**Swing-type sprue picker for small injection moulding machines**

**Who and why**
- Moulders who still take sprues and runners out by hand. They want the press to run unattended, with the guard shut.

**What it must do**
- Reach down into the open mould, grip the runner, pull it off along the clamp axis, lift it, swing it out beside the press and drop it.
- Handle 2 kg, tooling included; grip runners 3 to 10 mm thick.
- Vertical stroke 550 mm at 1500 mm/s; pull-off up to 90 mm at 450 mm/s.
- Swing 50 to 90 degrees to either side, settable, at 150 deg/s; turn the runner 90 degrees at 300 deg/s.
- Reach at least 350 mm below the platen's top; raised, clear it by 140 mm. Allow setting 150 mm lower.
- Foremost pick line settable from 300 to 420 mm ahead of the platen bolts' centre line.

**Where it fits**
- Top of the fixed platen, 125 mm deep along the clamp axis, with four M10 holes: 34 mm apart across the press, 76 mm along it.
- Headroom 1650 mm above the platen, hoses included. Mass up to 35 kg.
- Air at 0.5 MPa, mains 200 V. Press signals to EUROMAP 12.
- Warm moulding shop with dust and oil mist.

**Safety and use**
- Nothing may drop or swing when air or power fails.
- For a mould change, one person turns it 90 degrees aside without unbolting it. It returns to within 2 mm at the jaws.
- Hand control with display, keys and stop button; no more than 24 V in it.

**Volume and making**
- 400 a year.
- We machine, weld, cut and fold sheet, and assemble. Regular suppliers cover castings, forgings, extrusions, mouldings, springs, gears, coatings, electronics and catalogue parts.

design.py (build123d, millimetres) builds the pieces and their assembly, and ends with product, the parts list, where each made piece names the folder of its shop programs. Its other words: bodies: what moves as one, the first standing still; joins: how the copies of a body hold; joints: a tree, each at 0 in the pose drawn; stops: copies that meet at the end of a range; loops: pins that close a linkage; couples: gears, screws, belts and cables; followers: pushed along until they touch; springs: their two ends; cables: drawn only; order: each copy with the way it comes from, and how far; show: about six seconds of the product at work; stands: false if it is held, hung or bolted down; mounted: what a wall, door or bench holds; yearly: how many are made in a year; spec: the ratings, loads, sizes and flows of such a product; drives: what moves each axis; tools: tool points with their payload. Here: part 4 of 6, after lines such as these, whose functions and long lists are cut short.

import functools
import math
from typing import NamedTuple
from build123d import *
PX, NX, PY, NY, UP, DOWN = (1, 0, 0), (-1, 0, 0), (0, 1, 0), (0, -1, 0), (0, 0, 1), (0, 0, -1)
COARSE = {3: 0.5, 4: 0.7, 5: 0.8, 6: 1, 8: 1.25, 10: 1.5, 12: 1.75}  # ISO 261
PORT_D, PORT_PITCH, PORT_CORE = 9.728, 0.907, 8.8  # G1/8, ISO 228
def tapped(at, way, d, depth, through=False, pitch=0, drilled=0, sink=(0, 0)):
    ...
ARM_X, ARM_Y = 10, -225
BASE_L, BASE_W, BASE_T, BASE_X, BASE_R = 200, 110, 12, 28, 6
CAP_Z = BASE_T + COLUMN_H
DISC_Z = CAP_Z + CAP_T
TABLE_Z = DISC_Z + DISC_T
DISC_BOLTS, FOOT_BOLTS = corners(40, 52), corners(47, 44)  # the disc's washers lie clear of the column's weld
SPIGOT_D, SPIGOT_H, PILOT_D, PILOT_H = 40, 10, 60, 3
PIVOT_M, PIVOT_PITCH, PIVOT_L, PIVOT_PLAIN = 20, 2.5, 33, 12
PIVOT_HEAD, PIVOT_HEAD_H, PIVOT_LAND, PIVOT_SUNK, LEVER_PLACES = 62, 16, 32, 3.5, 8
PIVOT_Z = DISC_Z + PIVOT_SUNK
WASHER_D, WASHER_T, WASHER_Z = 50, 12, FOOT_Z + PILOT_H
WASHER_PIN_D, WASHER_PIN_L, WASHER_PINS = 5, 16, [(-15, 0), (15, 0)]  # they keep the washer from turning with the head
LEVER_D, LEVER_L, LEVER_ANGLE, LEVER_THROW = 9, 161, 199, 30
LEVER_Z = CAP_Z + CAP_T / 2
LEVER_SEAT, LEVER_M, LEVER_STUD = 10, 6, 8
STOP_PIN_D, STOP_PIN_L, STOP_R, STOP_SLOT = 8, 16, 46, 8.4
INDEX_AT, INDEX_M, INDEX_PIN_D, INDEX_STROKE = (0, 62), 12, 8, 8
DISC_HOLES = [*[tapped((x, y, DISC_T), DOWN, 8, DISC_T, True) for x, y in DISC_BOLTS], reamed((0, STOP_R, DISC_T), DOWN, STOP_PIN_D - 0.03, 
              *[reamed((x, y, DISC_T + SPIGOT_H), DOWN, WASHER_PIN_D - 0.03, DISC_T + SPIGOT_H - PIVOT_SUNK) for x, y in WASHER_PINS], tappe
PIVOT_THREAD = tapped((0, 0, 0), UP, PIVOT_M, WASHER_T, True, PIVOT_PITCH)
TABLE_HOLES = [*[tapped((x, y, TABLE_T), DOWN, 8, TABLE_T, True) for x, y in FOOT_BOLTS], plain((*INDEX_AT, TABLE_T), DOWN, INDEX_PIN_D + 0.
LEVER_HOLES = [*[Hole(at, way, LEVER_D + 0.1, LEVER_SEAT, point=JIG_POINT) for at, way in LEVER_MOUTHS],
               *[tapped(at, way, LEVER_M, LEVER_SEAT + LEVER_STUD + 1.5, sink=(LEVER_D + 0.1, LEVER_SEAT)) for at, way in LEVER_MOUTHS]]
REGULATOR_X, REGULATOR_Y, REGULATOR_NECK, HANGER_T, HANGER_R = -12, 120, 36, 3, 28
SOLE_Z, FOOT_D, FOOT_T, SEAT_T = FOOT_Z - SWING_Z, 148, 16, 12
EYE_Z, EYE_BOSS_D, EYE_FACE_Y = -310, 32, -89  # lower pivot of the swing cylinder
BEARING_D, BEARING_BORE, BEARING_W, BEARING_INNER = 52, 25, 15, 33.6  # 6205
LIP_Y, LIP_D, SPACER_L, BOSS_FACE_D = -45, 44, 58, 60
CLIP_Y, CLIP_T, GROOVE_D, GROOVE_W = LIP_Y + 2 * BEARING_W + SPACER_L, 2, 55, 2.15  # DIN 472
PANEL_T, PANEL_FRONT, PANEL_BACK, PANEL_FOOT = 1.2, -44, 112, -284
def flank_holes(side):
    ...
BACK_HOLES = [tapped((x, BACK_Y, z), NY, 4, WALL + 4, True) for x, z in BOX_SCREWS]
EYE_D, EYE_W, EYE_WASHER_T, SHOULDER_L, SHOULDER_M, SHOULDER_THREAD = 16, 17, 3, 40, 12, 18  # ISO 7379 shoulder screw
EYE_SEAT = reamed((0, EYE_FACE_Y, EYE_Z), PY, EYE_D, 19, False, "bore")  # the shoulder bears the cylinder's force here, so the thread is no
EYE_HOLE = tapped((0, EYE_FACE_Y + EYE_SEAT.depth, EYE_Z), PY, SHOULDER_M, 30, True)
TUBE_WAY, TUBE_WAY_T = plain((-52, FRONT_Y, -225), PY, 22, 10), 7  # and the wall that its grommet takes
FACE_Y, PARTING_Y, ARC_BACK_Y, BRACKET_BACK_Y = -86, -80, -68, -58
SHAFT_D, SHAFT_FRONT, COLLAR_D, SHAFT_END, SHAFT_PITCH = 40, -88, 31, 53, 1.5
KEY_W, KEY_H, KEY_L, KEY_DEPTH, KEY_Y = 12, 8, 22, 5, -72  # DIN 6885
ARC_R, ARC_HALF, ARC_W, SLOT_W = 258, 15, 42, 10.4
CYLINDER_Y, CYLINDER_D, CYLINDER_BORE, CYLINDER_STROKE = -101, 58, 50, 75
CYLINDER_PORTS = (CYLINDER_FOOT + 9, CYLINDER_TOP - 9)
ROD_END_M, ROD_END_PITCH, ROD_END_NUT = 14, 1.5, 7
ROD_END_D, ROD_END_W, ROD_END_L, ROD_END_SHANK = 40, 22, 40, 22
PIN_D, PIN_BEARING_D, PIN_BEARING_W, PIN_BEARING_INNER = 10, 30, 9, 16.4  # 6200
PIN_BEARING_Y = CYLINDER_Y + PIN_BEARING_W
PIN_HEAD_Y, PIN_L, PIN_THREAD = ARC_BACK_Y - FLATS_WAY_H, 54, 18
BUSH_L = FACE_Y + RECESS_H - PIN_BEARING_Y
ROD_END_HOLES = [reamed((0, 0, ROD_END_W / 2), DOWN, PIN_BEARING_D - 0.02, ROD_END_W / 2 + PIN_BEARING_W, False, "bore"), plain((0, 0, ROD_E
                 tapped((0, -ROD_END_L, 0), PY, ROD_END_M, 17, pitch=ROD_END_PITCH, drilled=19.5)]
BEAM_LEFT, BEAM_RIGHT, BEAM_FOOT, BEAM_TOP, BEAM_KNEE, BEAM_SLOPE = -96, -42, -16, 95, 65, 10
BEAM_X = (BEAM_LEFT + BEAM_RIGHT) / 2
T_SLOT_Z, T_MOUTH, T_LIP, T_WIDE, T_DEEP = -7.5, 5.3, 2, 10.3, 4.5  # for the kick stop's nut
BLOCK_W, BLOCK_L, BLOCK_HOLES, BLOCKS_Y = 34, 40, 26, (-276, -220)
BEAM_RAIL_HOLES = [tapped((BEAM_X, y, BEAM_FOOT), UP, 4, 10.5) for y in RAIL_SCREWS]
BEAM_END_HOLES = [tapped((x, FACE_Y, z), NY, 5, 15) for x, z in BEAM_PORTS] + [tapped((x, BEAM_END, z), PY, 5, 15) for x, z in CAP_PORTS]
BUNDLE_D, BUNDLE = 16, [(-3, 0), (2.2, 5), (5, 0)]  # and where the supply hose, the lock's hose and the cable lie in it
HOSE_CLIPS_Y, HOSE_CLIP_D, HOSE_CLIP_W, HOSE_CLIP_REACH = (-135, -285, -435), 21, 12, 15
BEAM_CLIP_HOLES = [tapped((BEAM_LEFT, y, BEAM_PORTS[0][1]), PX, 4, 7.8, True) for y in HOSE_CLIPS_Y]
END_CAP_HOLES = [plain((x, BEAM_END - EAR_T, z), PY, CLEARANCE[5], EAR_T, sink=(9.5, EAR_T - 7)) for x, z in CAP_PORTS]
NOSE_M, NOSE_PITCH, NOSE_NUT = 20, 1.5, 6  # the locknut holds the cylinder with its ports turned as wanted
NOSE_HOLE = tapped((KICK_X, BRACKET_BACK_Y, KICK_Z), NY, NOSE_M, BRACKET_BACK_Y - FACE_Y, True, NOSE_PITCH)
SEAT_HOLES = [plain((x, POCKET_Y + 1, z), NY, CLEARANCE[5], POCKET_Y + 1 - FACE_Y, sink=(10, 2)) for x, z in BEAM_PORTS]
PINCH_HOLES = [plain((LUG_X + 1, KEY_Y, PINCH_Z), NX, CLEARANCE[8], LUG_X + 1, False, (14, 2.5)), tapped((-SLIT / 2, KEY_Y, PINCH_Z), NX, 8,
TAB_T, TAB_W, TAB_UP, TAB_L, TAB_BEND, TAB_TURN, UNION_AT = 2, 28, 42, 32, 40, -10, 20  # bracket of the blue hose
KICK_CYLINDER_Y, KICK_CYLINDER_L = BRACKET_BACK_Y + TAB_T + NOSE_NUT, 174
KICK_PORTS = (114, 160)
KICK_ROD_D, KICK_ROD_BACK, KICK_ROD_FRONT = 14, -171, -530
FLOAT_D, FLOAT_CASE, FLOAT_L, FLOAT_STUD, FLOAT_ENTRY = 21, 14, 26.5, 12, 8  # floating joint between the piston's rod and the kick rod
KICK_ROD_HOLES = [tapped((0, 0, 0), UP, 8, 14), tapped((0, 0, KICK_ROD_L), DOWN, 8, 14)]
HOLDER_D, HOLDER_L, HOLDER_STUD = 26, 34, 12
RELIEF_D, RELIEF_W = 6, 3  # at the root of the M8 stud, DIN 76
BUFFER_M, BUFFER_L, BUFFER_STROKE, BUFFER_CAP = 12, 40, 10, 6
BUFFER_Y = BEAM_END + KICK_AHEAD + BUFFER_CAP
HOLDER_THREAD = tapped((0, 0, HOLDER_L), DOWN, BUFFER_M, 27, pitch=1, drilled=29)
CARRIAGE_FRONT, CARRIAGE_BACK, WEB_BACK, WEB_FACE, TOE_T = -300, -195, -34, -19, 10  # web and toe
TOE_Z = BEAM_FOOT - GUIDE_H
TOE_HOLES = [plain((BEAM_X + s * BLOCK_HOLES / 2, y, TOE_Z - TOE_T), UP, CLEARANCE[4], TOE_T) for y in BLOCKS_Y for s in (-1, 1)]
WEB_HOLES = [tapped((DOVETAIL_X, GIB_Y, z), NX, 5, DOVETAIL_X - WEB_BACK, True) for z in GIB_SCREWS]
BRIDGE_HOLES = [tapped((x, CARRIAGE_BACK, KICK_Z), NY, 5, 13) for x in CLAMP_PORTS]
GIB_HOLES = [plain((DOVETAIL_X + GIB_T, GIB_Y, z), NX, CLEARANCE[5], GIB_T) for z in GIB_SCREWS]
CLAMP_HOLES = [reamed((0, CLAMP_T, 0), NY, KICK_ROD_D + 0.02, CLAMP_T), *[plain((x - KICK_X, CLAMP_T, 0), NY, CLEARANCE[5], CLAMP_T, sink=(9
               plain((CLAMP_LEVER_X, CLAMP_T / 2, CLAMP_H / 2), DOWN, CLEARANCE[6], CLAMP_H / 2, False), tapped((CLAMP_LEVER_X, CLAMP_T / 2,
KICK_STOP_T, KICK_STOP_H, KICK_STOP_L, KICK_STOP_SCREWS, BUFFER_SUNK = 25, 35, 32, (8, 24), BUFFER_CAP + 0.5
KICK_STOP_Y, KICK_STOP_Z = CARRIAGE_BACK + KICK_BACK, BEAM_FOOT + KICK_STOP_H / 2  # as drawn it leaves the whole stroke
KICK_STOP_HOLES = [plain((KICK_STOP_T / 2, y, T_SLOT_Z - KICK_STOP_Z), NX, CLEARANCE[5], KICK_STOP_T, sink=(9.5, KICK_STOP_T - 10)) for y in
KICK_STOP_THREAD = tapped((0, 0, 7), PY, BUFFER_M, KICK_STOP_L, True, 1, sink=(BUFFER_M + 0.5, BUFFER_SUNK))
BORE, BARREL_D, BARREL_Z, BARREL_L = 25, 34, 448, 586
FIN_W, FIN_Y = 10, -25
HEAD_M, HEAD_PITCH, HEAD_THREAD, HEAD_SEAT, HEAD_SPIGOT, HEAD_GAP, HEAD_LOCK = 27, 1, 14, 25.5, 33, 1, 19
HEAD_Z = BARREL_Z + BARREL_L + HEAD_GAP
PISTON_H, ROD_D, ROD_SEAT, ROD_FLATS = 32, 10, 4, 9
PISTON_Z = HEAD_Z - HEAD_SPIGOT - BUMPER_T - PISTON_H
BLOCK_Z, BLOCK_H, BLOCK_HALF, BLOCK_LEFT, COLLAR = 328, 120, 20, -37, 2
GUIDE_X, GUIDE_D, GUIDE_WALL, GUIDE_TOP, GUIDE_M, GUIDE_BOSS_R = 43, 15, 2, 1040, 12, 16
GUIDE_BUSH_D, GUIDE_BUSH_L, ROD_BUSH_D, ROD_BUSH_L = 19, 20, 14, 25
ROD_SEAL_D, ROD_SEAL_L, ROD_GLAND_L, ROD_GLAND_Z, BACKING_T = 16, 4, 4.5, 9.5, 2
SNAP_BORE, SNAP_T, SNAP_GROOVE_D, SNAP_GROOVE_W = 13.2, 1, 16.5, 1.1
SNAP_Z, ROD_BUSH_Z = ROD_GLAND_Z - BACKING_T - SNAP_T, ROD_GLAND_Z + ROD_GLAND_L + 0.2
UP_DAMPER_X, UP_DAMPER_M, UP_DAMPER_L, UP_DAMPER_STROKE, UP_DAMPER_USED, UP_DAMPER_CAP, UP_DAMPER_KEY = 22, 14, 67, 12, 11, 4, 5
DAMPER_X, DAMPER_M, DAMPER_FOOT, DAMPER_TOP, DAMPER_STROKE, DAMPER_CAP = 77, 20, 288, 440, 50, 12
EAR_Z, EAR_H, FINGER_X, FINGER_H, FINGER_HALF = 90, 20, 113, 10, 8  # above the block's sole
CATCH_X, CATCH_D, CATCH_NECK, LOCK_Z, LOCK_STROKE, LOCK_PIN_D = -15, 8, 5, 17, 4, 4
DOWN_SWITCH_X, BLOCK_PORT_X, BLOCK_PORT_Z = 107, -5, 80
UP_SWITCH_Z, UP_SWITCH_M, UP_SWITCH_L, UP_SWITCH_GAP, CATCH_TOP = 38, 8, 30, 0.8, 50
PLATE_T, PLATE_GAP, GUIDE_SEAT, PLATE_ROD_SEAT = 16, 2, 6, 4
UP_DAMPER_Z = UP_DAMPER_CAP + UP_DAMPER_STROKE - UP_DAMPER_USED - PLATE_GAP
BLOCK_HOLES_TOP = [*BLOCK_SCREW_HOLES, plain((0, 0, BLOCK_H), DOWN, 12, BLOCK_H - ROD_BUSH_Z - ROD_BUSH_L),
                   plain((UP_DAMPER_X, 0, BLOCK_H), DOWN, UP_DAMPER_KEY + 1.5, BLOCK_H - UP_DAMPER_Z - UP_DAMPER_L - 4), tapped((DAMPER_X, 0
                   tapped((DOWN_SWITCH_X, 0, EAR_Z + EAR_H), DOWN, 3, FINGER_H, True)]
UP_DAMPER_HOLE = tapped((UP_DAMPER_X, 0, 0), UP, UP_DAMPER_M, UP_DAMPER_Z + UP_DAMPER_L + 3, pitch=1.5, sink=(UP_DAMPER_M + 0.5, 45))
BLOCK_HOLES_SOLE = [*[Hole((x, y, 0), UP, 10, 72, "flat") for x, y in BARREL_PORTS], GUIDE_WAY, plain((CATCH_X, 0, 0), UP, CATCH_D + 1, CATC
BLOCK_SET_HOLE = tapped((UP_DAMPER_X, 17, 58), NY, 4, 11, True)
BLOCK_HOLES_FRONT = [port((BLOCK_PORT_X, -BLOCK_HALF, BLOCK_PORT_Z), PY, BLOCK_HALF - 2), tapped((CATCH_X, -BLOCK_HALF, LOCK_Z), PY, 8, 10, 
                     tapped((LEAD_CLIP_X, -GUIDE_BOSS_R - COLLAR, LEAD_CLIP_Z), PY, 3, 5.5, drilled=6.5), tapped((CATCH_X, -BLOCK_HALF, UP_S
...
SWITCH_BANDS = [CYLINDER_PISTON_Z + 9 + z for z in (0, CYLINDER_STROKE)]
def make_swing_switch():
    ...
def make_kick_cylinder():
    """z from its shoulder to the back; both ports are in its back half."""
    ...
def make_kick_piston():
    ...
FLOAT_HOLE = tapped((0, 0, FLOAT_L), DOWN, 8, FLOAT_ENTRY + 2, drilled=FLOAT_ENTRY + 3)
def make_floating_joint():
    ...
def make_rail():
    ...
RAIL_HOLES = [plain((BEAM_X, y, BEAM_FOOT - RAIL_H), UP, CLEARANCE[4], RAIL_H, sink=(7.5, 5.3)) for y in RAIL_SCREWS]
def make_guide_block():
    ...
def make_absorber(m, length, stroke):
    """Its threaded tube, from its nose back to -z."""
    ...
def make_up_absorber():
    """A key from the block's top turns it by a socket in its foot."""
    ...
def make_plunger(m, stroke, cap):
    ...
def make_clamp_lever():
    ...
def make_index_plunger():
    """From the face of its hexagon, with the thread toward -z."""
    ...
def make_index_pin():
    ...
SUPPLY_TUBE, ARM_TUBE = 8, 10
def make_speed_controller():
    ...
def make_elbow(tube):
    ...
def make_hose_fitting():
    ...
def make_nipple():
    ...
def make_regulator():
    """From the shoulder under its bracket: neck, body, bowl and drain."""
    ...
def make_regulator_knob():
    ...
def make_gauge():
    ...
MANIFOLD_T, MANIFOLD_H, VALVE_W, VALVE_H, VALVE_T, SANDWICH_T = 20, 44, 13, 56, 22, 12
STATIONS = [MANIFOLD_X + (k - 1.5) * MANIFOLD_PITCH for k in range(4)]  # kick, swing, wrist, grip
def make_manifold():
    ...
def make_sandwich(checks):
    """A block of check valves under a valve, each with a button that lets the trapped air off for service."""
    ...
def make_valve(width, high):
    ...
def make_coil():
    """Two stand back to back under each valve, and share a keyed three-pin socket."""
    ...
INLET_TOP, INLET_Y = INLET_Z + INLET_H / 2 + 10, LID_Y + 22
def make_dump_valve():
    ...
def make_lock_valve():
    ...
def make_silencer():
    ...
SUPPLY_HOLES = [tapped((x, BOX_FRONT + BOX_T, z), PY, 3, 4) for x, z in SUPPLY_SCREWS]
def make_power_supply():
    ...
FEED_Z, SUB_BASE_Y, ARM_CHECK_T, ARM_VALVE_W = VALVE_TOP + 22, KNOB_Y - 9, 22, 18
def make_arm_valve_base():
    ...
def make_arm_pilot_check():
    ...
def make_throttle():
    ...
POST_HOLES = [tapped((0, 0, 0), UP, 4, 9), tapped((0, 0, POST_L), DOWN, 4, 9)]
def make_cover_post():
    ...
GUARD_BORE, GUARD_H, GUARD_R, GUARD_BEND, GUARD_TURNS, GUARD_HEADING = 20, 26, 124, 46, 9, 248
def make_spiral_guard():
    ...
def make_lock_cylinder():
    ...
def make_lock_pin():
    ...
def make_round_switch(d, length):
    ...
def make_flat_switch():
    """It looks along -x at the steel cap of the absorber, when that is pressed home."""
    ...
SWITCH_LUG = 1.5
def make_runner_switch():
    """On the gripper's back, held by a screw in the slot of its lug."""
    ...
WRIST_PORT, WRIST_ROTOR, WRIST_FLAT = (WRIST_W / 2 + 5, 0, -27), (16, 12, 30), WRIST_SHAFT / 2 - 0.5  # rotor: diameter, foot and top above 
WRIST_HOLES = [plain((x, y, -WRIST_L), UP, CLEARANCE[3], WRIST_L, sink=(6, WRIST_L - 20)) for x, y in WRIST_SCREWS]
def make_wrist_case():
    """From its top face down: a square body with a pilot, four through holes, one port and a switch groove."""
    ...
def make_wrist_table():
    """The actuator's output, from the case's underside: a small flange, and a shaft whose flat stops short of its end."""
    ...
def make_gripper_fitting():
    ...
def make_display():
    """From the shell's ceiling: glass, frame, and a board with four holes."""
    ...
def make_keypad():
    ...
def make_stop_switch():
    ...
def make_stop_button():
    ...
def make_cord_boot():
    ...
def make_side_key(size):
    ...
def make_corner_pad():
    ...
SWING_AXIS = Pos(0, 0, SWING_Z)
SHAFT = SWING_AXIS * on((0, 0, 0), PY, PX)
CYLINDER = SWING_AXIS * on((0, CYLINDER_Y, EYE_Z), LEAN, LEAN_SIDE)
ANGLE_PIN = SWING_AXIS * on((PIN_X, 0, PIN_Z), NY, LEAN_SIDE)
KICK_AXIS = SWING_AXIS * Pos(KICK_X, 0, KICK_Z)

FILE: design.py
KICK_CYLINDER = KICK_AXIS * on((0, KICK_CYLINDER_Y, 0), PY, PX)
HOSE_TAB = KICK_AXIS * on((0, BRACKET_BACK_Y, 0), PY, NX) * Rot(0, 0, TAB_TURN)
UNION = HOSE_TAB * Pos(0, TAB_UP, TAB_T / 2) * Rot(-TAB_BEND, 0, 0) * Pos(0, UNION_AT, TAB_T / 2)
CLAMP = KICK_AXIS * Pos(0, CARRIAGE_BACK, 0)
KICK_STOP = SWING_AXIS * Pos(BEAM_RIGHT + KICK_STOP_T / 2, KICK_STOP_Y, KICK_STOP_Z)
BACK_BUFFER = KICK_STOP * on(Vector(KICK_STOP_THREAD.at) + Vector(PY) * BUFFER_SUNK, NY)
BUFFERS = [KICK_AXIS * on((0, BUFFER_Y, 0), NY), BACK_BUFFER]
LID = SWING_AXIS * across(LID_Y).location
EARTHS = [LID * Pos(*EARTH_AT), SWING_AXIS * on((BOX_EARTH_AT[0], BOX_FRONT, BOX_EARTH_AT[1]), PY)]
BOARD = LID * Pos(0, BOARD_Z, STANDOFF_L)
INTERLOCK_WALL = SWING_AXIS * on((0, BOX_FRONT, INTERLOCK_Z), PY, NX)
INTERLOCK = INTERLOCK_WALL * Pos(0, 0, STANDOFF_L)
ENTRY = SWING_AXIS * Pos(0, ENTRY_Y, BOX_TOP + LID_T)
HOSE_CLIPS = [SWING_AXIS * on(h.at, NX, PY) for h in BEAM_CLIP_HOLES]
# The way of the bundle from the body's back, along the beam and over it to the arm: each station's body and place, with z along the bundle
BUNDLE_WAY = [(body, on(at, way, Vector(PX) - Vector(way) * (way[0] / Vector(way).length ** 2))) for body, at, way in (
    ("head", (-47, 172, 580), (0, 1, 3)), ("head", (-46, 184, 655), (-1, -1, 5)), ("beam", (-72, 140, 716), (-3, -5, 1)), ("beam", (-116, 35, 712), (-1, -7, -1)), ("beam", (-117, -75, 690), (0, -7, -1)),
    *[("beam", (clip * Pos(*HOSE_EYE)).position, NY) for clip in HOSE_CLIPS], ("beam", (-122, -498, 752), (0, -1, 5)), ("beam", (-103, -478, 864), (2, 2, 4)), ("arm", (-53, -410, 913), (3, 5, 0)))]
FALL_TIE = on((23, -269, 505), (-1, 0, -5), (5, 0, -1))  # round the hose and the leads that fall from the valve box to the block
TIES = [*[BUNDLE_WAY[k] for k in (0, 1, 3, 8, 9, 10)], ("arm", FALL_TIE)]
REGULATOR = Pos(REGULATOR_X, REGULATOR_Y, CAP_Z - HANGER_T)
PIVOT = Pos(0, 0, PIVOT_Z) * Rot(0, 0, LEVER_ANGLE)
INDEX = on((*INDEX_AT, CAP_Z - HANGER_T), DOWN, PX)
ARM = Pos(ARM_X, ARM_Y, 0)
BARREL, HEAD, PISTON, BLOCK, PLATE, GRIP = (ARM * Pos(0, 0, z) for z in (BARREL_Z, HEAD_Z, PISTON_Z, BLOCK_Z, PLATE_Z, GRIP_Z))
STOP = ARM * Pos(GUIDE_X, 0, STOP_Z)
GRIP_LID = GRIP * Pos(0, 0, GRIP_TOP)
LEAD_CLIP = BLOCK * on(BLOCK_HOLES_FRONT[2].at, NY, NX)
SANDWICHES = [SWING_AXIS * Pos(x, LID_Y + MANIFOLD_T, MANIFOLD_Z) for x in STATIONS]
VALVES = [p * Pos(0, SANDWICH_T, 0) for p in SANDWICHES]
ARM_VALVE = ARM * Pos(0, SUB_BASE_Y - ARM_CHECK_T, (VALVE_FOOT + VALVE_TOP) / 2) * Rot(0, 0, 180)
COIL_PAIRS = [*[p * Pos(0, VALVE_T / 2, -VALVE_H / 2) for p in VALVES], ARM_VALVE * Pos(0, VALVE_T / 2, (VALVE_FOOT - VALVE_TOP) / 2)]
LOCK = BLOCK * on((CATCH_X, -BLOCK_HALF, LOCK_Z), NY, PX)
UP_SWITCH = BLOCK * on((CATCH_X, -CATCH_D / 2 - UP_SWITCH_GAP, UP_SWITCH_Z), NY, PX)
UP_DAMPER = BLOCK * on((UP_DAMPER_X, 0, UP_DAMPER_Z), DOWN)
GUARD = ARM * Pos(GUARD_X, GUARD_Y, MOUNT_TOP) * Rot(0, 0, GUARD_HEADING)
PENDANT = Pos(*PENDANT_AT) * Rot(0, 0, PENDANT_TURN)
BOOT = PENDANT * on((PENDANT_L - PENDANT_NOTCH, PENDANT_GRIP / 2, SEAM_Z), PX)
SIDES = [GRIP, GRIP * Rot(0, 0, 180)]  # the right and the left jaw
TOGGLE_ANGLE = math.degrees(math.atan2(TAIL_OPEN[1] - KNEE_OPEN, TAIL_OPEN[0]))
JAWS = [p * on((JAW_X, JAW_T / 2, 0), NY, PX) * Rot(0, 0, JAW_OPEN) for p in SIDES]
LINKS = [p * on((0, s * (width / 2 + TOGGLE_PLAY + TOGGLE_T / 2) + TOGGLE_T / 2, KNEE_OPEN), NY, PX) * Rot(0, 0, TOGGLE_ANGLE) for p, width in zip(SIDES, TAIL_WIDTHS) for s in (-1, 1)]
THROTTLES = [CYLINDER * on((-CYLINDER_PORT_R, 0, z), NX, way) for z, way in zip(CYLINDER_PORTS, (UP, DOWN))] + [KICK_CYLINDER * on(Vector(0, 0, z) + Vector(way) * KICK_PORT_R, way, x) for z, way, x in zip(KICK_PORTS, KICK_PORT_WAYS, (UP, PY))]
ELBOWS = [HEAD * on(HEAD_PORT_HOLE.at, NY, DOWN), BLOCK * on(BLOCK_HOLES_FRONT[0].at, NY, UP), REGULATOR * on((25, 0, -22), PX, UP)]

if __name__ == "__main__":
    cap, button = make_cap_screw, make_button_screw
    m8_washer, m10_washer, toggle_pin = make_sleeve(8.4, 16, 0, 1.6), make_sleeve(10.5, 20, 0, 2), make_dowel(TOGGLE_PIN, JAW_T)
    shaft_inner, shaft_outer = make_sleeve(BEARING_BORE, BEARING_INNER, 0, BEARING_W), make_outer_ring(BEARING_INNER, BEARING_D, BEARING_W)
    pin_inner, pin_outer = make_sleeve(PIN_D, PIN_BEARING_INNER, 0, PIN_BEARING_W), make_outer_ring(PIN_BEARING_INNER, PIN_BEARING_D, PIN_BEARING_W)
    guide_bush, standoff = make_sleeve(GUIDE_D + 0.04, GUIDE_BUSH_D + 0.045, 0, GUIDE_BUSH_L, 0.3), make_sleeve(3, STANDOFF_D, 0, STANDOFF_L)
    swing_switch, guide_block, throttle, elbow, knob = make_swing_switch(), make_guide_block(), make_speed_controller(), make_elbow(ARM_TUBE), make_throttle()
    coil, gland, clinch_nut, fitting, link = make_coil(), make_gland(12), make_clinch_nut(), make_hose_fitting(), make_toggle_link()
    jaw_pivot, tapping_screw, earth_stud = make_dowel(TOGGLE_PIN, GRIP_D), make_tapping_screw(2.9, 13, 5.5, 2.4), make_earth_stud()
    washer_pin, small_screw, u_cup = make_dowel(WASHER_PIN_D, WASHER_PIN_L), make_tapping_screw(2.2, 6.5, 4.2, 1.8), make_u_cup(CUP_BORE, BORE, CUP_H)
    buffer, buffer_plunger = make_absorber(BUFFER_M, BUFFER_L, BUFFER_STROKE), make_plunger(BUFFER_M, BUFFER_STROKE, BUFFER_CAP)
    hose_clip, tie = make_clip(HOSE_EYE, BUNDLE_D, HOSE_CLIP_D, HOSE_CLIP_W, 4), make_cable_tie()
    pilot_check, supply_check, valve = make_sandwich(2), make_sandwich(1), make_valve(VALVE_W, VALVE_H)
    bearings = [SHAFT * Pos(0, 0, y) for y in (LIP_Y, CLIP_Y - BEARING_W)]
    pin_bearings = [ANGLE_PIN * Pos(0, 0, k * PIN_BEARING_W - PIN_BEARING_Y) for k in (0, 1)]
    assembly = Compound(children=[
        Location((0, 0, 0)) * make_base_plate(),  # Base plate-1
        Pos(0, 0, BASE_T) * make_column(),  # Column-1
        Pos(0, 0, CAP_Z) * make_column_cap(),  # Column cap-1
        Pos(0, 0, DISC_Z) * make_swivel_disc(),  # Swivel disc-1
        Pos(0, STOP_R, DISC_Z + 1) * make_dowel(STOP_PIN_D, STOP_PIN_L),  # Swivel stop pin-1
        Pos(0, 0, CAP_Z - HANGER_T) * make_regulator_bracket(),  # Regulator bracket-1
        *[on((x, y, CAP_Z), DOWN) * m8_washer for x, y in DISC_BOLTS[2:]],  # Disc washer
        *[on((x, y, CAP_Z - 1.6), DOWN) * cap(8, 20) for x, y in DISC_BOLTS[2:]],  # Disc screw
        *[on((x, y, CAP_Z - HANGER_T), DOWN) * cap(8, 22) for x, y in DISC_BOLTS[:2]],  # Regulator screw
        Pos(0, 0, TABLE_Z) * make_turntable(),  # Turntable-1
        *[Pos(x, y, TABLE_Z + SPIGOT_H - WASHER_PIN_L / 2) * washer_pin for x, y in WASHER_PINS],  # Washer pin
        Pos(0, 0, WASHER_Z) * make_pivot_washer(),  # Pivot washer-1
        PIVOT * make_pivot_screw(),  # Pivot screw-1
        PIVOT * on((PIVOT_HEAD / 2 - LEVER_SEAT, 0, LEVER_Z - PIVOT_Z), PX) * make_lock_lever(),  # Lock lever-1
        INDEX * make_index_plunger(),  # Index plunger-1
        INDEX * make_index_pin(),  # Index pin-1
        REGULATOR * make_regulator(),  # Filter regulator-1
        REGULATOR * make_regulator_knob(),  # Regulator knob-1
        REGULATOR * on((0, 25, -22), PY) * make_gauge(),  # Pressure gauge-1
        REGULATOR * make_sleeve(REGULATOR_NECK, 46, HANGER_T, HANGER_T + 6),  # Regulator nut-1
        SWING_AXIS * make_body(),  # Body-1
        *[SWING_AXIS * Pos(x, y, SOLE_Z + SEAT_T) * cap(8, 20) for x, y in FOOT_BOLTS],  # Foot screw
        SWING_AXIS * make_right_panel(),  # Right panel-1
        SWING_AXIS * make_left_panel(),  # Left panel-1
        *[p * button(3, 6) for p in seats(SWING_AXIS, flank_holes(1) + flank_holes(-1), PANEL_T)],  # Panel screw
        *[p * shaft_outer for p in bearings],  # Swing bearing outer
        *[p * shaft_inner for p in bearings],  # Swing bearing inner
        SHAFT * Pos(0, 0, LIP_Y + BEARING_W) * make_inner_spacer(),  # Inner spacer-1
        SHAFT * Pos(0, 0, LIP_Y + BEARING_W) * make_outer_spacer(),  # Outer spacer-1
        SHAFT * Pos(0, 0, CLIP_Y) * make_circlip(BEARING_D - 5, GROOVE_D, CLIP_T, 10),  # Circlip-1
        SHAFT * make_swing_shaft(),  # Swing shaft-1
        SHAFT * Pos(0, 0, CLIP_Y) * make_shaft_nut(),  # Shaft nut-1
        SHAFT * on((0, SHAFT_D / 2 - KEY_DEPTH, KEY_Y), PY, UP) * make_key(),  # Key-1
        SWING_AXIS * make_swing_bracket(),  # Swing bracket-1
        seats(SWING_AXIS, PINCH_HOLES)[0] * cap(8, 40),  # Pinch screw-1
        ANGLE_PIN * Pos(0, 0, -PIN_HEAD_Y) * Rot(180, 0, 0) * make_angle_pin(),  # Angle pin-1
        ANGLE_PIN * Pos(0, 0, -PIN_BEARING_Y - BUSH_L) * make_pin_bush(),  # Pin bush-1
        *[p * pin_outer for p in pin_bearings],  # Pin bearing outer
        *[p * pin_inner for p in pin_bearings],  # Pin bearing inner
        ANGLE_PIN * Pos(0, 0, PIN_BEARING_W - CYLINDER_Y) * m10_washer,  # Angle washer-1
        ANGLE_PIN * Pos(0, 0, PIN_BEARING_W - CYLINDER_Y + 2) * make_nylon_nut(),  # Angle nut-1
        ANGLE_PIN * Pos(0, 0, -CYLINDER_Y) * make_rod_end(),  # Rod end-1
        CYLINDER * Pos(0, 0, ARC_R - ROD_END_L - ROD_END_NUT) * make_nut(ROD_END_M, 21, ROD_END_NUT),  # Rod end nut-1
        CYLINDER * make_swing_cylinder(),  # Swing cylinder-1
        CYLINDER * make_swing_rod(),  # Swing rod-1
        *[CYLINDER * Pos(0, 0, z) * Rot(0, 0, 45) * swing_switch for z in SWITCH_BANDS],  # Swing switch
        SWING_AXIS * on(EYE_SEAT.at, NY) * make_sleeve(17, 30, 0, EYE_WASHER_T),  # Eye washer-1
        SWING_AXIS * on((0, EYE_FACE_Y + EYE_SEAT.depth - SHOULDER_L, EYE_Z), NY) * make_shoulder_screw(),  # Cylinder pivot-1
        *[p * throttle for p in THROTTLES],  # Speed controller
        SWING_AXIS * make_control_box(),  # Control box-1
        SWING_AXIS * make_power_supply(),  # Power supply-1
        *[p * button(3, 4) for p in seats(SWING_AXIS, SUPPLY_HOLES, BOX_T)],  # Supply screw
        ENTRY * make_entry_plate(),  # Entry plate-1
        SWING_AXIS * on(Vector(TUBE_WAY.at) + Vector(PY) * 0.6, NY) * make_grommet(TUBE_WAY.d, TUBE_WAY_T),  # Body grommet-1
        LID * make_valve_panel(),  # Valve panel-1
        *[p * button(4, 10) for p in seats(SWING_AXIS, BACK_HOLES, BOX_T + LID_T)],  # Box screw
        *[p * standoff for p in [LID * Pos(x, BOARD_Z + z) for x, z in BOARD_SCREWS] + [INTERLOCK_WALL * Pos(x, z) for x, z in INTERLOCK_SCREWS]],  # Standoff
        *[LID * Pos(x, z, LID_T) * clinch_nut for x, z in PANEL_NUTS],  # Clinch nut
        *[p * earth_stud for p in EARTHS],  # Earth stud
        *[p * Pos(0, 0, t) * make_nut(4, 7, 3.2) for p, t in zip(EARTHS, (LID_T, BOX_T))],  # Earth nut
        *[LID * Pos(x, GLANDS_Z) * Rot(180, 0, 0) * gland for x in GLANDS_X[::2]],  # Cable gland
        *[LID * Pos(x, GLANDS_Z, LID_T) * make_nut(12, 15, 4) for x in GLANDS_X[::2]],  # Gland nut
        LID * Pos(GLANDS_X[1], GLANDS_Z) * Rot(180, 0, 0) * make_gland(16),  # Press gland-1
        LID * Pos(GLANDS_X[1], GLANDS_Z, LID_T) * make_nut(16, 19, 4),  # Press gland nut-1
        INTERLOCK * make_interlock_board(),  # Interlock board-1
        BOARD * make_control_board(),  # Control board-1
        *[p * Pos(x, z, BOARD_T) * button(3, 6) for p, screws in ((BOARD, BOARD_SCREWS), (INTERLOCK, INTERLOCK_SCREWS)) for x, z in screws],  # Board screw
        SWING_AXIS * make_manifold(),  # Valve manifold-1
        *[p * pilot_check for p in SANDWICHES[:2]],  # Pilot check
        *[p * supply_check for p in SANDWICHES[2:]],  # Supply check
        *[p * valve for p in VALVES[:2]],  # Axis valve
        *[p * valve for p in VALVES[2:]],  # Impulse valve
        *[p * Rot(0, 0, a) * coil for p in COIL_PAIRS[:4] for a in (0, 180)],  # Valve coil
        SWING_AXIS * make_dump_valve(),  # Inlet valve-1
        SWING_AXIS * make_lock_valve(),  # Lock valve-1
        *[SWING_AXIS * on((x, LID_Y + VALVE_EAR, z), PY) * cap(4, 20) for x, z in PANEL_NUTS],  # Valve screw
        SWING_AXIS * on((INLET_X, INLET_Y, INLET_Z - INLET_H / 2), DOWN) * make_silencer(),  # Silencer-1
        SWING_AXIS * make_beam(),  # Beam-1
        *[p * cap(5, 25) for p in seats(SWING_AXIS, SEAT_HOLES)],  # Beam screw
        *[p * hose_clip for p in HOSE_CLIPS],  # Hose clip
        *[p * Pos(0, 0, CLIP_TAB) * button(4, 8) for p in HOSE_CLIPS],  # Hose clip screw
        *[p * tie for body, p in TIES],  # Cable tie
        SWING_AXIS * make_rail(),  # Kick rail-1
        *[p * cap(4, 16) for p in seats(SWING_AXIS, RAIL_HOLES)],  # Rail screw
        SWING_AXIS * make_end_cap(),  # End cap-1
        *[p * cap(5, 20) for p in seats(SWING_AXIS, END_CAP_HOLES)],  # End cap screw
        HOSE_TAB * make_hose_bracket(),  # Hose bracket-1
        *[p * fitting for p in (UNION, ARM * Pos(GUIDE_X, 0, GUIDE_TOP))],  # Hose fitting
        UNION * Pos(0, 0, -TAB_T - 6) * make_nut(12, 18, 6),  # Fitting nut-1
        KICK_CYLINDER * make_kick_cylinder(),  # Kick cylinder-1
        KICK_AXIS * on((0, BRACKET_BACK_Y + TAB_T, 0), PY) * make_nut(NOSE_M, 26, NOSE_NUT),  # Kick cylinder nut-1
        KICK_CYLINDER * make_kick_piston(),  # Kick piston-1
        KICK_AXIS * on((0, KICK_ROD_BACK + FLOAT_L, 0), PY) * make_nut(8, 13, 4),  # Kick rod nut-1
        KICK_AXIS * on((0, KICK_ROD_BACK, 0), PY) * make_floating_joint(),  # Floating joint-1
        KICK_AXIS * on((0, KICK_ROD_BACK, 0), NY) * make_kick_rod(),  # Kick rod-1
        KICK_AXIS * on((0, KICK_ROD_FRONT, 0), NY) * make_absorber_holder(),  # Absorber holder-1
        *[p * make_nut(BUFFER_M, 18, 6) for p in (KICK_AXIS * on((0, KICK_ROD_FRONT - HOLDER_L, 0), NY), KICK_STOP * on((0, KICK_STOP_L, KICK_STOP_THREAD.at[2]), PY, UP))],  # Kick absorber nut
        *[p * buffer for p in BUFFERS],  # Kick absorber
        *[p * buffer_plunger for p in BUFFERS],  # Kick plunger
        *[SWING_AXIS * Pos(BEAM_X, y, TOE_Z) * guide_block for y in BLOCKS_Y],  # Guide block
        SWING_AXIS * make_carriage(),  # Carriage-1
        *[p * cap(4, 16) for p in seats(SWING_AXIS, TOE_HOLES)],  # Carriage screw
        CLAMP * make_rod_clamp(),  # Rod clamp-1
        *[p * cap(5, 30) for p in seats(CLAMP, CLAMP_HOLES[1:3])],  # Rod clamp screw
        CLAMP * on(CLAMP_HOLES[3].at, UP, PX) * make_clamp_lever(),  # Clamp lever-1
        KICK_STOP * make_kick_stop(),  # Kick stop-1
        SWING_AXIS * Pos(BEAM_RIGHT - T_LIP, KICK_STOP_Y, T_SLOT_Z) * make_slot_nut(),  # Slot nut-1
        *[p * cap(5, 16) for p in seats(KICK_STOP, KICK_STOP_HOLES)],  # Kick stop screw
        SWING_AXIS * make_gib(),  # Gib-1
        *[p * cap(5, 16) for p in seats(SWING_AXIS, GIB_HOLES)],  # Gib screw
        BARREL * make_barrel(),  # Barrel-1
        BARREL * on(HEIGHT_STOP_HOLE.at, NX) * cap(HEIGHT_STOP_M, 10),  # Height stop screw-1
        HEAD * Pos(0, 0, HEAD_GROOVE[1] + HEAD_GROOVE[2] / 2) * make_o_ring(22, 2),  # Head seal-1

        HEAD * on((0, -HEAD_PILOT - 12, -HEAD_LOCK), NY) * make_set_screw(4, 12),  # Head set screw-1
        HEAD * make_cylinder_head(),  # Cylinder head-1
        BLOCK * make_arm_block(),  # Arm block-1
        BARREL * Pos(0, 0, BARREL_GROOVE[1] + BARREL_GROOVE[2] / 2) * make_o_ring(29, 1.5),  # Barrel seal-1
        *[p * cap(5, 60) for p in seats(BLOCK, BLOCK_HOLES_SOLE[:2], -BLOCK_HOLES_SOLE[0].depth)],  # Block screw
        BLOCK * Pos(0, 0, ROD_GLAND_Z) * make_u_cup(ROD_D, ROD_SEAL_D, ROD_SEAL_L, True),  # Rod seal-1
        BLOCK * make_sleeve(ROD_D + 0.5, ROD_SEAL_D - 0.1, ROD_GLAND_Z - BACKING_T, ROD_GLAND_Z),  # Backing ring-1
        BLOCK * Pos(0, 0, SNAP_Z) * make_circlip(SNAP_BORE, SNAP_GROOVE_D, SNAP_T, 4),  # Snap ring-1
        BLOCK * Pos(0, 0, ROD_BUSH_Z) * make_sleeve(ROD_D + 0.04, ROD_BUSH_D + 0.04, 0, ROD_BUSH_L, 0.3),  # Rod bush-1
        *[BLOCK * Pos(GUIDE_X, 0, z) * guide_bush for z in (0, BLOCK_H - GUIDE_BUSH_L)],  # Guide bush
        *[p * elbow for p in ELBOWS[:2]],  # Elbow
        ELBOWS[2] * make_elbow(SUPPLY_TUBE),  # Supply elbow-1
        LOCK * make_lock_cylinder(),  # Lock cylinder-1
        LOCK * make_lock_pin(),  # Lock pin-1
        UP_SWITCH * make_round_switch(UP_SWITCH_M, UP_SWITCH_L),  # Arm up switch-1
        BLOCK * on(BLOCK_HOLES_FRONT[3].at, NY, PX) * make_nut(UP_SWITCH_M, 13, 4),  # Up switch nut-1
        UP_DAMPER * make_up_absorber(),  # Up absorber-1
        UP_DAMPER * Pos(0, 0, -UP_DAMPER_USED) * make_plunger(UP_DAMPER_M, UP_DAMPER_STROKE, UP_DAMPER_CAP),  # Up plunger-1
        BLOCK * on((UP_DAMPER_X, UP_DAMPER_M / 2 + 8, BLOCK_SET_HOLE.at[2]), PY) * make_set_screw(4, 8),  # Absorber set screw-1
        BLOCK * Pos(DOWN_SWITCH_X, 0, EAR_Z + EAR_H) * make_flat_switch(),  # Arm down switch-1
        BLOCK * Pos(DOWN_SWITCH_X, 0, EAR_Z + EAR_H + 5) * cap(3, 12),  # Switch screw-1
        LEAD_CLIP * make_clip(CLIP_EYE, 3, 4.8, 7, 3),  # Lead clip-1
        LEAD_CLIP * Pos(0, 0, CLIP_TAB) * button(3, 6),  # Clip screw-1
        ARM * Pos(DAMPER_X, 0, DAMPER_TOP) * make_absorber(DAMPER_M, DAMPER_TOP - DAMPER_FOOT, DAMPER_STROKE),  # Arm absorber-1
        ARM * Pos(DAMPER_X, 0, DAMPER_TOP) * make_plunger(DAMPER_M, DAMPER_STROKE, DAMPER_CAP),  # Arm plunger-1
        BLOCK * on((DAMPER_X, 0, EAR_Z), DOWN, PY) * make_nut(DAMPER_M, 26, 6),  # Arm absorber nut-1
        ARM * make_valve_bracket(),  # Valve bracket-1
        *[p * button(4, 8) for p in seats(BARREL, BARREL_FIN_HOLES, MOUNT_T)],  # Bracket screw
        ARM * make_arm_valve_base(),  # Arm valve base-1
        ARM * make_arm_pilot_check(),  # Arm pilot check-1
        ARM_VALVE * make_valve(ARM_VALVE_W, VALVE_TOP - VALVE_FOOT),  # Arm valve-1
        *[COIL_PAIRS[4] * Rot(0, 0, a) * coil for a in (0, 180)],  # Arm coil
        ARM * on((POST_X, VALVE_BACK, POST_Z), NY, UP) * make_cover_post(),  # Cover post-1
        *[ARM * on((x, FIN_Y, z), PY) * button(4, 8) for x, z in (*VALVE_SCREWS, (POST_X, POST_Z))],  # Arm valve screw
        ARM * Pos(RISER_X, RISER_Y, MOUNT_TOP) * make_grommet(RISER_HOLE, MOUNT_T),  # Riser grommet-1
        GUARD * make_spiral_guard(),  # Spiral guard-1
        GUARD * Pos(0, 0, -MOUNT_T - 5) * make_nut(GUARD_M, 30, 5),  # Guard nut-1
        ARM * make_valve_cover(),  # Valve cover-1
        ARM * on((POST_X, VALVE_BACK - POST_L - SHELL, POST_Z), NY) * button(4, 8),  # Cover screw-1
        *[ARM * on((VALVE_RIGHT, KNOB_Y, z), PX) * knob for z in KNOBS_Z],  # Arm throttle
        PISTON * make_piston(),  # Piston-1
        *[PISTON * on((0, 0, size[1] + (CUP_ROOM - way[2] * CUP_H) / 2), way) * u_cup for size, way in zip(PISTON_GROOVES[::2], (DOWN, UP))],  # Piston seal
        PISTON * Pos(0, 0, (PISTON_H - BAND_H) / 2) * make_guide_ring(),  # Guide ring-1
        PISTON * Pos(0, 0, PISTON_H) * make_bumper(),  # Piston bumper-1
        PISTON * Pos(0, 0, PISTON_TOP) * make_sleeve(6.7, 11, 0, 1),  # Piston screw seal-1
        PISTON * Pos(0, 0, PISTON_TOP + 1) * cap(6, 45),  # Piston screw-1
        ARM * Pos(0, 0, ROD_Z) * make_piston_rod(),  # Piston rod-1
        ARM * Pos(GUIDE_X, 0, GUIDE_Z) * make_guide_rod(),  # Guide rod-1
        STOP * make_stroke_stop(),  # Stroke stop-1
        *[p * cap(5, 16) for p in seats(STOP, STOP_HOLES[1:3])],  # Stop screw
        PLATE * make_gripper_plate(),  # Gripper plate-1
        PLATE * Pos(CATCH_X, 0, PLATE_T) * make_catch_pin(),  # Catch pin-1
        PLATE * on((GUIDE_X, 0, 0), DOWN) * make_nipple(),  # Guide rod nipple-1
        PLATE * on((0, 0, PLATE_HOLES[3].depth), DOWN) * cap(6, 16),  # Rod screw-1
        PLATE * make_wrist_case(),  # Wrist actuator-1
        *[p * cap(3, 30) for p in seats(PLATE, WRIST_HOLES)],  # Wrist screw
        PLATE * Pos(0, 0, -WRIST_L) * make_wrist_table(),  # Wrist table-1
        GRIP_LID * make_gripper_lid(),  # Gripper lid-1
        GRIP_LID * on((-WRIST_FLAT - 10, 0, GRIP_LID_T / 2), NX) * make_set_screw(4, 10),  # Lid set screw-1
        GRIP_LID * on(LID_PORT.at, PX, PY) * make_gripper_fitting(),  # Gripper fitting-1
        GRIP_LID * Pos(0, 0, LID_GROOVE[1] + LID_GROOVE[2] / 2) * make_o_ring(16, 2),  # Gripper seal-1
        GRIP * Pos(0, 0, GRIP_GROOVE[1]) * make_u_cup(GRIP_GROOVE[0], GRIP_BORE, GRIP_CUP_H),  # Grip piston seal-1
        GRIP * make_gripper_body(),  # Gripper body-1
        *[p * cap(3, 10) for p in seats(GRIP_LID, LID_SCREW_HOLES)],  # Gripper screw
        GRIP * Pos(0, 0, GRIP_FLOOR) * make_grip_spring(),  # Grip spring-1
        GRIP * make_grip_piston(),  # Grip piston-1
        GRIP * on((0, -JAW_T / 2, KNEE_OPEN), PY) * toggle_pin,  # Knee pin-1
        seats(GRIP, [KNEE_PLUG_HOLE])[0] * button(4, KNEE_PLUG_L),  # Knee plug-1
        GRIP * on(MAGNET_HOLE.at, DOWN) * make_dowel(MAGNET_D, MAGNET_H),  # Grip magnet-1
        JAWS[0] * make_jaw(),  # Jaw-1
        JAWS[1] * make_counter_jaw(),  # Counter jaw-1
        *[p * link for p in LINKS],  # Toggle link
        *[p * on((TAIL_OPEN[0], -JAW_T / 2, TAIL_OPEN[1]), PY) * toggle_pin for p in SIDES],  # Tail pin
        *[p * on((JAW_X, -GRIP_D / 2, 0), PY) * jaw_pivot for p in SIDES],  # Jaw pivot
        GRIP * make_runner_switch(),  # Runner switch-1
        seats(GRIP, [RUNNER_SWITCH_HOLE], SWITCH_LUG)[0] * button(3, 6),  # Runner switch screw-1
        PENDANT * make_pendant_bottom(),  # Pendant bottom-1
        PENDANT * make_pendant_top(),  # Pendant top-1
        PENDANT * Pos(0, 0, PENDANT_BOARD_Z) * make_pendant_board(),  # Pendant board-1
        *[PENDANT * on((x, y, PENDANT_SEAT_Z), DOWN) * tapping_screw for x, y in PENDANT_SCREWS],  # Pendant screw
        PENDANT * Pos(*DISPLAY_AT, CEILING) * make_display(),  # Display-1
        *[PENDANT * on((x, y, CEILING - DISPLAY_T - DISPLAY_BOARD_T), DOWN) * small_screw for x, y in DISPLAY_BOSSES],  # Display screw
        PENDANT * Pos(*DISPLAY_AT, PENDANT_H - PANE_T) * make_display_window(),  # Display window-1
        PENDANT * Pos(*DISPLAY_AT, PENDANT_H) * make_display_bezel(),  # Display bezel-1
        PENDANT * Pos(0, 0, CEILING) * make_keypad(),  # Keypad-1
        PENDANT * Pos(0, 0, CEILING - KEYPAD_T - KEY_PLATE_T) * make_keypad_plate(),  # Keypad plate-1
        *[PENDANT * on((x, y, CEILING - KEYPAD_T - KEY_PLATE_T), DOWN) * small_screw for x, y in KEY_PLATE_SCREWS],  # Keypad screw
        PENDANT * Pos(*STOP_AT, PENDANT_H) * make_stop_switch(),  # Stop switch-1
        PENDANT * Pos(*STOP_AT, PENDANT_H) * make_stop_button(),  # Stop button-1
        PENDANT * Pos(*STOP_AT, PENDANT_H - SHELL - 4) * make_nut(16, 19, 4),  # Stop switch nut-1
        BOOT * make_cord_boot(),  # Cord boot-1
        PENDANT * make_side_key(SIDE_KEYS[0]),  # Enable key-1
        PENDANT * make_side_key(SIDE_KEYS[1]),  # Side key-1
        PENDANT * Pos(-1.5, -1.5) * make_corner_pad(),  # Corner pad-1
    ])


# ================================================================ product
def spot(place, x=0, y=0, z=0):
    return [round(v, 3) for v in (place * Pos(x, y, z)).position]


def heading(place, way=UP):
    return [round(v, 5) for v in (place * Pos(*way)).position - place.position]


def each(name, count, first=1):
    return [f"{name}-{k}" for k in range(first, count + 1)]


def one(*names):
    return [f"{name}-1" for name in names]


def female(*holes):
    return [{"male": False, "d": h.d, "pitch": h.pitch, "from": list(Vector(h.at) + Vector(h.way) * h.sink[1]), "to": list(Vector(h.at) + Vector(h.way) * h.depth)} for h in holes if h.kind == "tap"]


def male(d, pitch, z0, z1):
    return [{"male": True, "d": d, "pitch": pitch, "from": [0, 0, z0], "to": [0, 0, z1]}]


def nut_thread(d, pitch, z0, z1):
    return female(tapped((0, 0, z0), UP, d, z1 - z0, True, pitch))


def made(name, material, finish, threads=(), **more):
    return {name: {"folder": name.lower().replace(" ", "_"), "material": material, "finish": finish, **({"threads": threads} if threads else {}), **more}}


def bought(name, what, finish, material, grams, threads=(), **more):
    return {name: {"bought": what, "finish": finish, "material": material, "grams": grams, **({"threads": threads} if threads else {}), **more}}


def standard(what, *names, finish=None):
    return {name: {"bought": what, **({"finish": finish} if finish else {})} for name in names}


def put(copies, way=None, travel=0, **more):
    step = {"put": [copies] if isinstance(copies, str) else copies}
    return {**step, **({"from": list(way), "travel": travel} if way else {}), **more}


def group(name, way, travel, *steps, **more):
    return [{"group": name, "steps": [s for step in steps for s in (step if isinstance(step, list) else [step])]}, put("@" + name, way, travel, **more)]


def line(d, finish, *points):
    """A hose or cable through (body, place), each with its direction if that is given, else between its neighbours."""
    places = [Vector(p[1]) for p in points]
    legs = [(b - a).normalized() for a, b in zip(places, places[1:])]
    ways = [Vector(p[2]) if len(p) > 2 else before + after for p, before, after in zip(points, legs[:1] + legs, legs + legs[-1:])]
    return {"d": d, "finish": finish, "through": [[p[0], [round(v, 2) for v in at], [round(v, 3) for v in way.normalized()]] for p, at, way in zip(points, places, ways)]}


WHITE, NAVY, BLACK, SATIN, PLATED, STEEL = "#f4f4f1 paint", "#343a78 paint", "#1c1c1e paint", "aluminium", "zinc steel", "steel"
IVORY, CREAM, BLUE, DARK, GREY, LEAD = "#ece8d6 plastic", "#eee3ae plastic", "#1f68b8 plastic", "#1b1b1d plastic", "#b9bab4 plastic", "#232b45 rubber"
S235, C45, FREE, DC01, CAST, BAR, PROFILE = "mild steel S235", "steel C45", "free-cutting steel 11SMnPb30", "steel DC01", "aluminium A356", "aluminium 6061-T6", "aluminium 6063-T6"
PORT_STUD = male(PORT_D, PORT_PITCH, 0, -6)
SWING_UNIT = "air cylinder, bore 50, stroke 75, with air cushions and two reed switches 24 V"
KICK_UNIT = "air cylinder, bore 20, stroke 90, with air cushions"
WRIST_UNIT = "air rotary actuator, 90 deg, 0.5 N m, spring return, 8 mm shaft with a flat"
LOCK_UNIT = "air pin cylinder, bore 10, stroke 4, spring extended"
INDEX_UNIT = "spring index plunger M12 x 22 with a rest position, hardened pin 8, stroke 8"
REGULATOR_UNIT = "filter regulator G1/8 with gauge, 0.05 to 0.85 MPa"
MANIFOLD_UNIT = "valve manifold with silencer: two 5/3 valves on double pilot checks and two impulse valves on supply checks, each with two pilot solenoids 24 V 1 W, and a needle throttle in the wrist port"
ARM_VALVE_UNIT = "5/3 valve with exhaust centre, on a double pilot check and a sub-base, two pilot solenoids 24 V 1 W"
TOGGLE_DOWEL = "hardened dowel pin ISO 8734, 3 x 10"
UP_ABSORBER = "shock absorber M14 x 1.5, stroke 12, 14 J, with a hexagon socket in its foot"
STOP_UNIT = "emergency stop switch 16 mm, two opening contacts 24 V 3 A, latching"
SMALL_ABSORBER, LONG_ABSORBER = "shock absorber M12 x 1, stroke 10, 6 J", "shock absorber M20 x 1.5, stroke 50"

pieces = {
    **made("Base plate", S235, WHITE), **made("Column", S235, WHITE), **made("Column cap", S235, WHITE),
    **made("Swivel disc", S235, "#8b9396 steel", female(*DISC_HOLES)), **made("Turntable", S235, "#8b9396 steel", female(*TABLE_HOLES)),
    **made("Pivot screw", C45, PLATED, male(PIVOT_M, PIVOT_PITCH, PIVOT_L, PIVOT_PLAIN) + female(*LEVER_HOLES)), **made("Pivot washer", C45, "blackened steel", female(PIVOT_THREAD)),
    **made("Lock lever", "alloy steel 42CrMo4", "blackened steel", male(LEVER_M, COARSE[LEVER_M], -LEVER_STUD, LEVER_RELIEF[1])), **made("Regulator bracket", S235, PLATED),
    **made("Body", CAST, WHITE, female(EYE_HOLE, *BACK_HOLES, *flank_holes(1), *flank_holes(-1))),
    **made("Right panel", "aluminium 5052-H32", NAVY), **made("Left panel", "aluminium 5052-H32", NAVY),
    **made("Control box", DC01, BLACK), **made("Valve panel", DC01, BLACK), **made("Control board", "FR4", "green"), **made("Interlock board", "FR4", "green"),
    **made("Swing shaft", C45, STEEL, male(BEARING_BORE, SHAFT_PITCH, SHAFT_END, CLIP_Y - 1)), **made("Inner spacer", S235, STEEL), **made("Outer spacer", BAR, SATIN),
    **made("Swing bracket", CAST, WHITE, female(NOSE_HOLE, *PINCH_HOLES)), **made("Angle pin", C45, "blackened steel", male(PIN_D, COARSE[PIN_D], -PIN_L, PIN_THREAD - PIN_L)),
    **made("Pin bush", FREE, "blackened steel"), **made("Rod end", BAR, "#4a4b4e aluminium", female(*ROD_END_HOLES)), **made("Hose bracket", DC01, PLATED),
    **made("Beam", PROFILE, "#d5dae0 aluminium", female(*BEAM_RAIL_HOLES, *BEAM_END_HOLES, *BEAM_CLIP_HOLES)), **made("End cap", CAST, WHITE),
    **made("Kick rod", "hardened shaft steel", "chrome", female(*KICK_ROD_HOLES)), **made("Absorber holder", FREE, "blackened steel", male(8, COARSE[8], -HOLDER_STUD, -RELIEF_W) + female(HOLDER_THREAD)),
    **made("Carriage", PROFILE, SATIN, female(*WEB_HOLES, *BRIDGE_HOLES)), **made("Gib", PROFILE, SATIN), **made("Rod clamp", BAR, "#3a3b3e aluminium", female(*CLAMP_HOLES)),
    **made("Kick stop", BAR, SATIN, female(KICK_STOP_THREAD)),
    **made("Barrel", PROFILE, "#e2e3e2 aluminium", female(BARREL_THREAD, HEAD_LOCK_HOLE, HEIGHT_STOP_HOLE, *BARREL_END_HOLES, *BARREL_FIN_HOLES)),
    **made("Cylinder head", BAR, "#e2e3e2 aluminium", male(HEAD_M, HEAD_PITCH, -HEAD_THREAD, HEAD_RELIEF[1]) + female(HEAD_PORT_HOLE)), **made("Piston", BAR, SATIN),
    **made("Piston rod", "hardened shaft steel", "chrome", female(*ROD_HOLES)), **made("Guide rod", "hardened shaft steel", "chrome", female(*GUIDE_HOLES)),
    **made("Arm block", BAR, WHITE, female(*BLOCK_HOLES_TOP, *BLOCK_HOLES_FRONT, UP_DAMPER_HOLE, BLOCK_SET_HOLE)), **made("Gripper plate", "aluminium 7075-T6", "#868b88 aluminium", female(*PLATE_HOLES)),
    **made("Catch pin", C45, "blackened steel", male(5, COARSE[5], -8, -1.5)), **made("Stroke stop", BAR, SATIN, female(*STOP_HOLES)),
    **made("Valve bracket", DC01, WHITE), **made("Valve cover", "ABS", "#f6f6f4 plastic"),
    **made("Gripper body", BAR, "#242426 aluminium", female(*GRIP_HOLES)), **made("Grip piston", "brass C360", "brass"), **made("Jaw", C45, "blackened steel"), **made("Counter jaw", C45, "blackened steel"),
    **made("Toggle link", "spring steel", "blackened steel"), **made("Grip spring", "spring steel", STEEL), **made("Gripper lid", BAR, "#2a2a2c aluminium", female(LID_SET_HOLE, LID_PORT)),
    **made("Pendant top", "ABS", IVORY), **made("Pendant bottom", "ABS", IVORY), **made("Pendant board", "FR4", "green"), **made("Display bezel", "acrylic", "#5a64c8 plastic"),
    **made("Display window", "acrylic", "clear"), **made("Keypad plate", "aluminium 5052-H32", SATIN),
    **standard("ISO4762 M8x20", "Disc screw", "Foot screw", finish="blackened steel"), **standard("ISO4762 M8x22", "Regulator screw", finish="blackened steel"),
    **standard("ISO4762 M8x40", "Pinch screw"), **standard("ISO4762 M6x45", "Piston screw"), **standard("ISO4762 M6x16", "Rod screw"), **standard("ISO4762 M6x10", "Height stop screw"),
    **standard("ISO4762 M5x60", "Block screw"), **standard("ISO4762 M5x30", "Rod clamp screw"), **standard("ISO4762 M5x25", "Beam screw"), **standard("ISO4762 M5x20", "End cap screw"),
    **standard("ISO4762 M5x16", "Gib screw", "Stop screw", "Kick stop screw"), **standard("ISO4762 M4x20", "Valve screw"), **standard("ISO4762 M4x16", "Rail screw", "Carriage screw"),
    **standard("ISO4762 M3x30", "Wrist screw"), **standard("ISO4762 M3x10", "Gripper screw"), **standard("ISO4762 M3x12", "Switch screw", finish="blackened steel"),
    **standard("ISO7380 M3x6", "Panel screw", "Board screw", "Clip screw", "Runner switch screw"), **standard("ISO7380 M3x4", "Supply screw"),
    **standard("ISO7380 M4x8", "Bracket screw", "Arm valve screw", "Cover screw", "Hose clip screw"), **standard("ISO7380 M4x10", "Box screw"),
    **standard("TAPPING 2.9x13", "Pendant screw"), **standard("TAPPING 2.2x6.5", "Display screw", "Keypad screw"),
    **standard("ISO7089 M8", "Disc washer"), **standard("ISO7089 M10", "Angle washer", finish="blackened steel"), **standard("ISO7089 M16", "Eye washer", finish="blackened steel"),
    **standard("ISO7040 M10", "Angle nut", finish="blackened steel"), **standard("ISO4035 M14x1.5", "Rod end nut"),
    **standard("ISO4035 M12x1", "Fitting nut", "Kick absorber nut"), **standard("ISO4035 M8", "Kick rod nut"), **standard("ISO4035 M8x1", "Up switch nut"),
    **standard("ISO4026 M4x12", "Head set screw"), **standard("ISO4026 M4x10", "Lid set screw"), **standard("ISO7380 M4x6", "Knee plug", finish="blackened steel"),
    **standard("ISO2338 8x16", "Swivel stop pin"), **standard("ISO2338 5x16", "Washer pin"),
    **bought("Knee pin", TOGGLE_DOWEL, STEEL, "bearing steel 100Cr6", 0.6), **bought("Tail pin", TOGGLE_DOWEL, STEEL, "bearing steel 100Cr6", 0.6),
    **bought("Jaw pivot", "hardened dowel pin ISO 8734, 3 x 24", STEEL, "bearing steel 100Cr6", 1.3),
    **standard("BEARING 6205", "Swing bearing outer", "Swing bearing inner"), **standard("BEARING 6200", "Pin bearing outer", "Pin bearing inner"),
    **standard("ORING 29x1.5", "Barrel seal"), **standard("ORING 22x2", "Head seal"), **standard("ORING 16x2", "Gripper seal"),
    **standard("STANDOFF M3x10", "Standoff"), **standard("CLINCH M4", "Clinch nut"), **standard("STUD M4x10", "Earth stud"), **standard("GLAND M12", "Cable gland", finish=DARK),
    **bought("Gland nut", "gland locknut M12 x 1.5", DARK, "PA6", 1, nut_thread(12, 1.5, 0, 4)),

    **standard("GLAND M16", "Press gland", finish=DARK), **bought("Press gland nut", "gland locknut M16 x 1.5", DARK, "PA6", 1.5, nut_thread(16, 1.5, 0, 4)),
    **bought("Guard nut", "gland locknut M25 x 1.5", DARK, "PA6", 2, nut_thread(GUARD_M, 1.5, 0, 5)),
    **bought("Arm absorber nut", "locknut M20 x 1.5", PLATED, "steel", 13, nut_thread(DAMPER_M, 1.5, 0, 6)),
    **bought("Kick cylinder nut", "locknut M20 x 1.5", PLATED, "steel", 13, nut_thread(NOSE_M, NOSE_PITCH, 0, NOSE_NUT)),
    **bought("Regulator nut", "panel nut M36 x 1.5", DARK, "acetal (POM)", 5, nut_thread(REGULATOR_NECK, 1.5, HANGER_T, HANGER_T + 6)),
    **bought("Stop switch nut", "panel nut M16 x 1", DARK, "PA6", 1, nut_thread(16, 1, 0, 4)),
    **bought("Lead clip", "P-clip for a 3 mm lead", DARK, "PA6", 0.3), **bought("Riser grommet", "grommet 14 x 10", "black rubber", "rubber", 1),
    **bought("Hose clip", "rubber-lined P-clip DIN 3016, 16 x 12", PLATED, "steel", 7), **bought("Cable tie", "cable tie 3.6 x 140", IVORY, "PA6", 0.5),
    **bought("Earth nut", "nut M4 with a captive toothed lock washer", PLATED, "steel", 0.8, nut_thread(STUD_D, COARSE[STUD_D], 0, 3.2)),
    **bought("Shaft nut", "self-locking shaft nut KMK 5, M25 x 1.5", "blackened steel", "steel", 35, nut_thread(BEARING_BORE, SHAFT_PITCH, 0, 9)),
    **bought("Floating joint", "floating joint M8, 0.5 mm offset and 5 deg", "nickel", "steel", 50, male(8, COARSE[8], 0, -FLOAT_STUD) + female(FLOAT_HOLE)),
    **bought("Slot nut", "slot nut 10 x 4 x 32 with two M5", PLATED, "steel", 8, female(*SLOT_NUT_HOLES)),
    **bought("Absorber set screw", "set screw M4 x 8 with a brass tip", "blackened steel", "steel", 0.6, male(4, COARSE[4], 0, -8)),
    **bought("Key", "parallel key DIN 6885 A 12 x 8 x 22", STEEL, "steel", 15),
    **bought("Circlip", "circlip DIN 472 52 x 2", "blackened steel", "spring steel", 8, flexible=True),
    **bought("Snap ring", "flat snap ring SB 16 for a bore", "blackened steel", "spring steel", 0.5, flexible=True), **bought("Backing ring", "support washer 10.5 x 16 x 2", "brass", "brass", 2),
    **bought("Cylinder pivot", "shoulder screw ISO 7379 16 x 40, M12", "blackened steel", "steel", 110, male(SHOULDER_M, COARSE[SHOULDER_M], -SHOULDER_L, -SHOULDER_L - SHOULDER_THREAD)),
    **bought("Cover post", "hexagon spacer M4 x 80, tapped both ends", SATIN, "aluminium", 9, female(*POST_HOLES)),
    **bought("Rod bush", "sintered bronze bush 10 x 14 x 25", "bronze", "sintered bronze", 13), **bought("Guide bush", "sintered bronze bush 15 x 19 x 20", "bronze", "sintered bronze", 15),
    **bought("Rod seal", "pneumatic U-cup rod seal 10 x 16 x 4, NBR", "black rubber", "rubber NBR", 0.5), **bought("Piston seal", "pneumatic U-cup piston seal 25 x 19 x 3.25, NBR", "black rubber", "rubber NBR", 0.6),
    **bought("Grip piston seal", "pneumatic U-cup piston seal 20 x 14 x 2.55, NBR", "black rubber", "rubber NBR", 0.4),
    **bought("Guide ring", "slit guide ring 25 x 22 x 9.7, filled PTFE", "#6b5a45 plastic", "PTFE", 3, flexible=True), **bought("Grip magnet", "neodymium disc magnet 5 x 3", "nickel", "steel", 0.4),
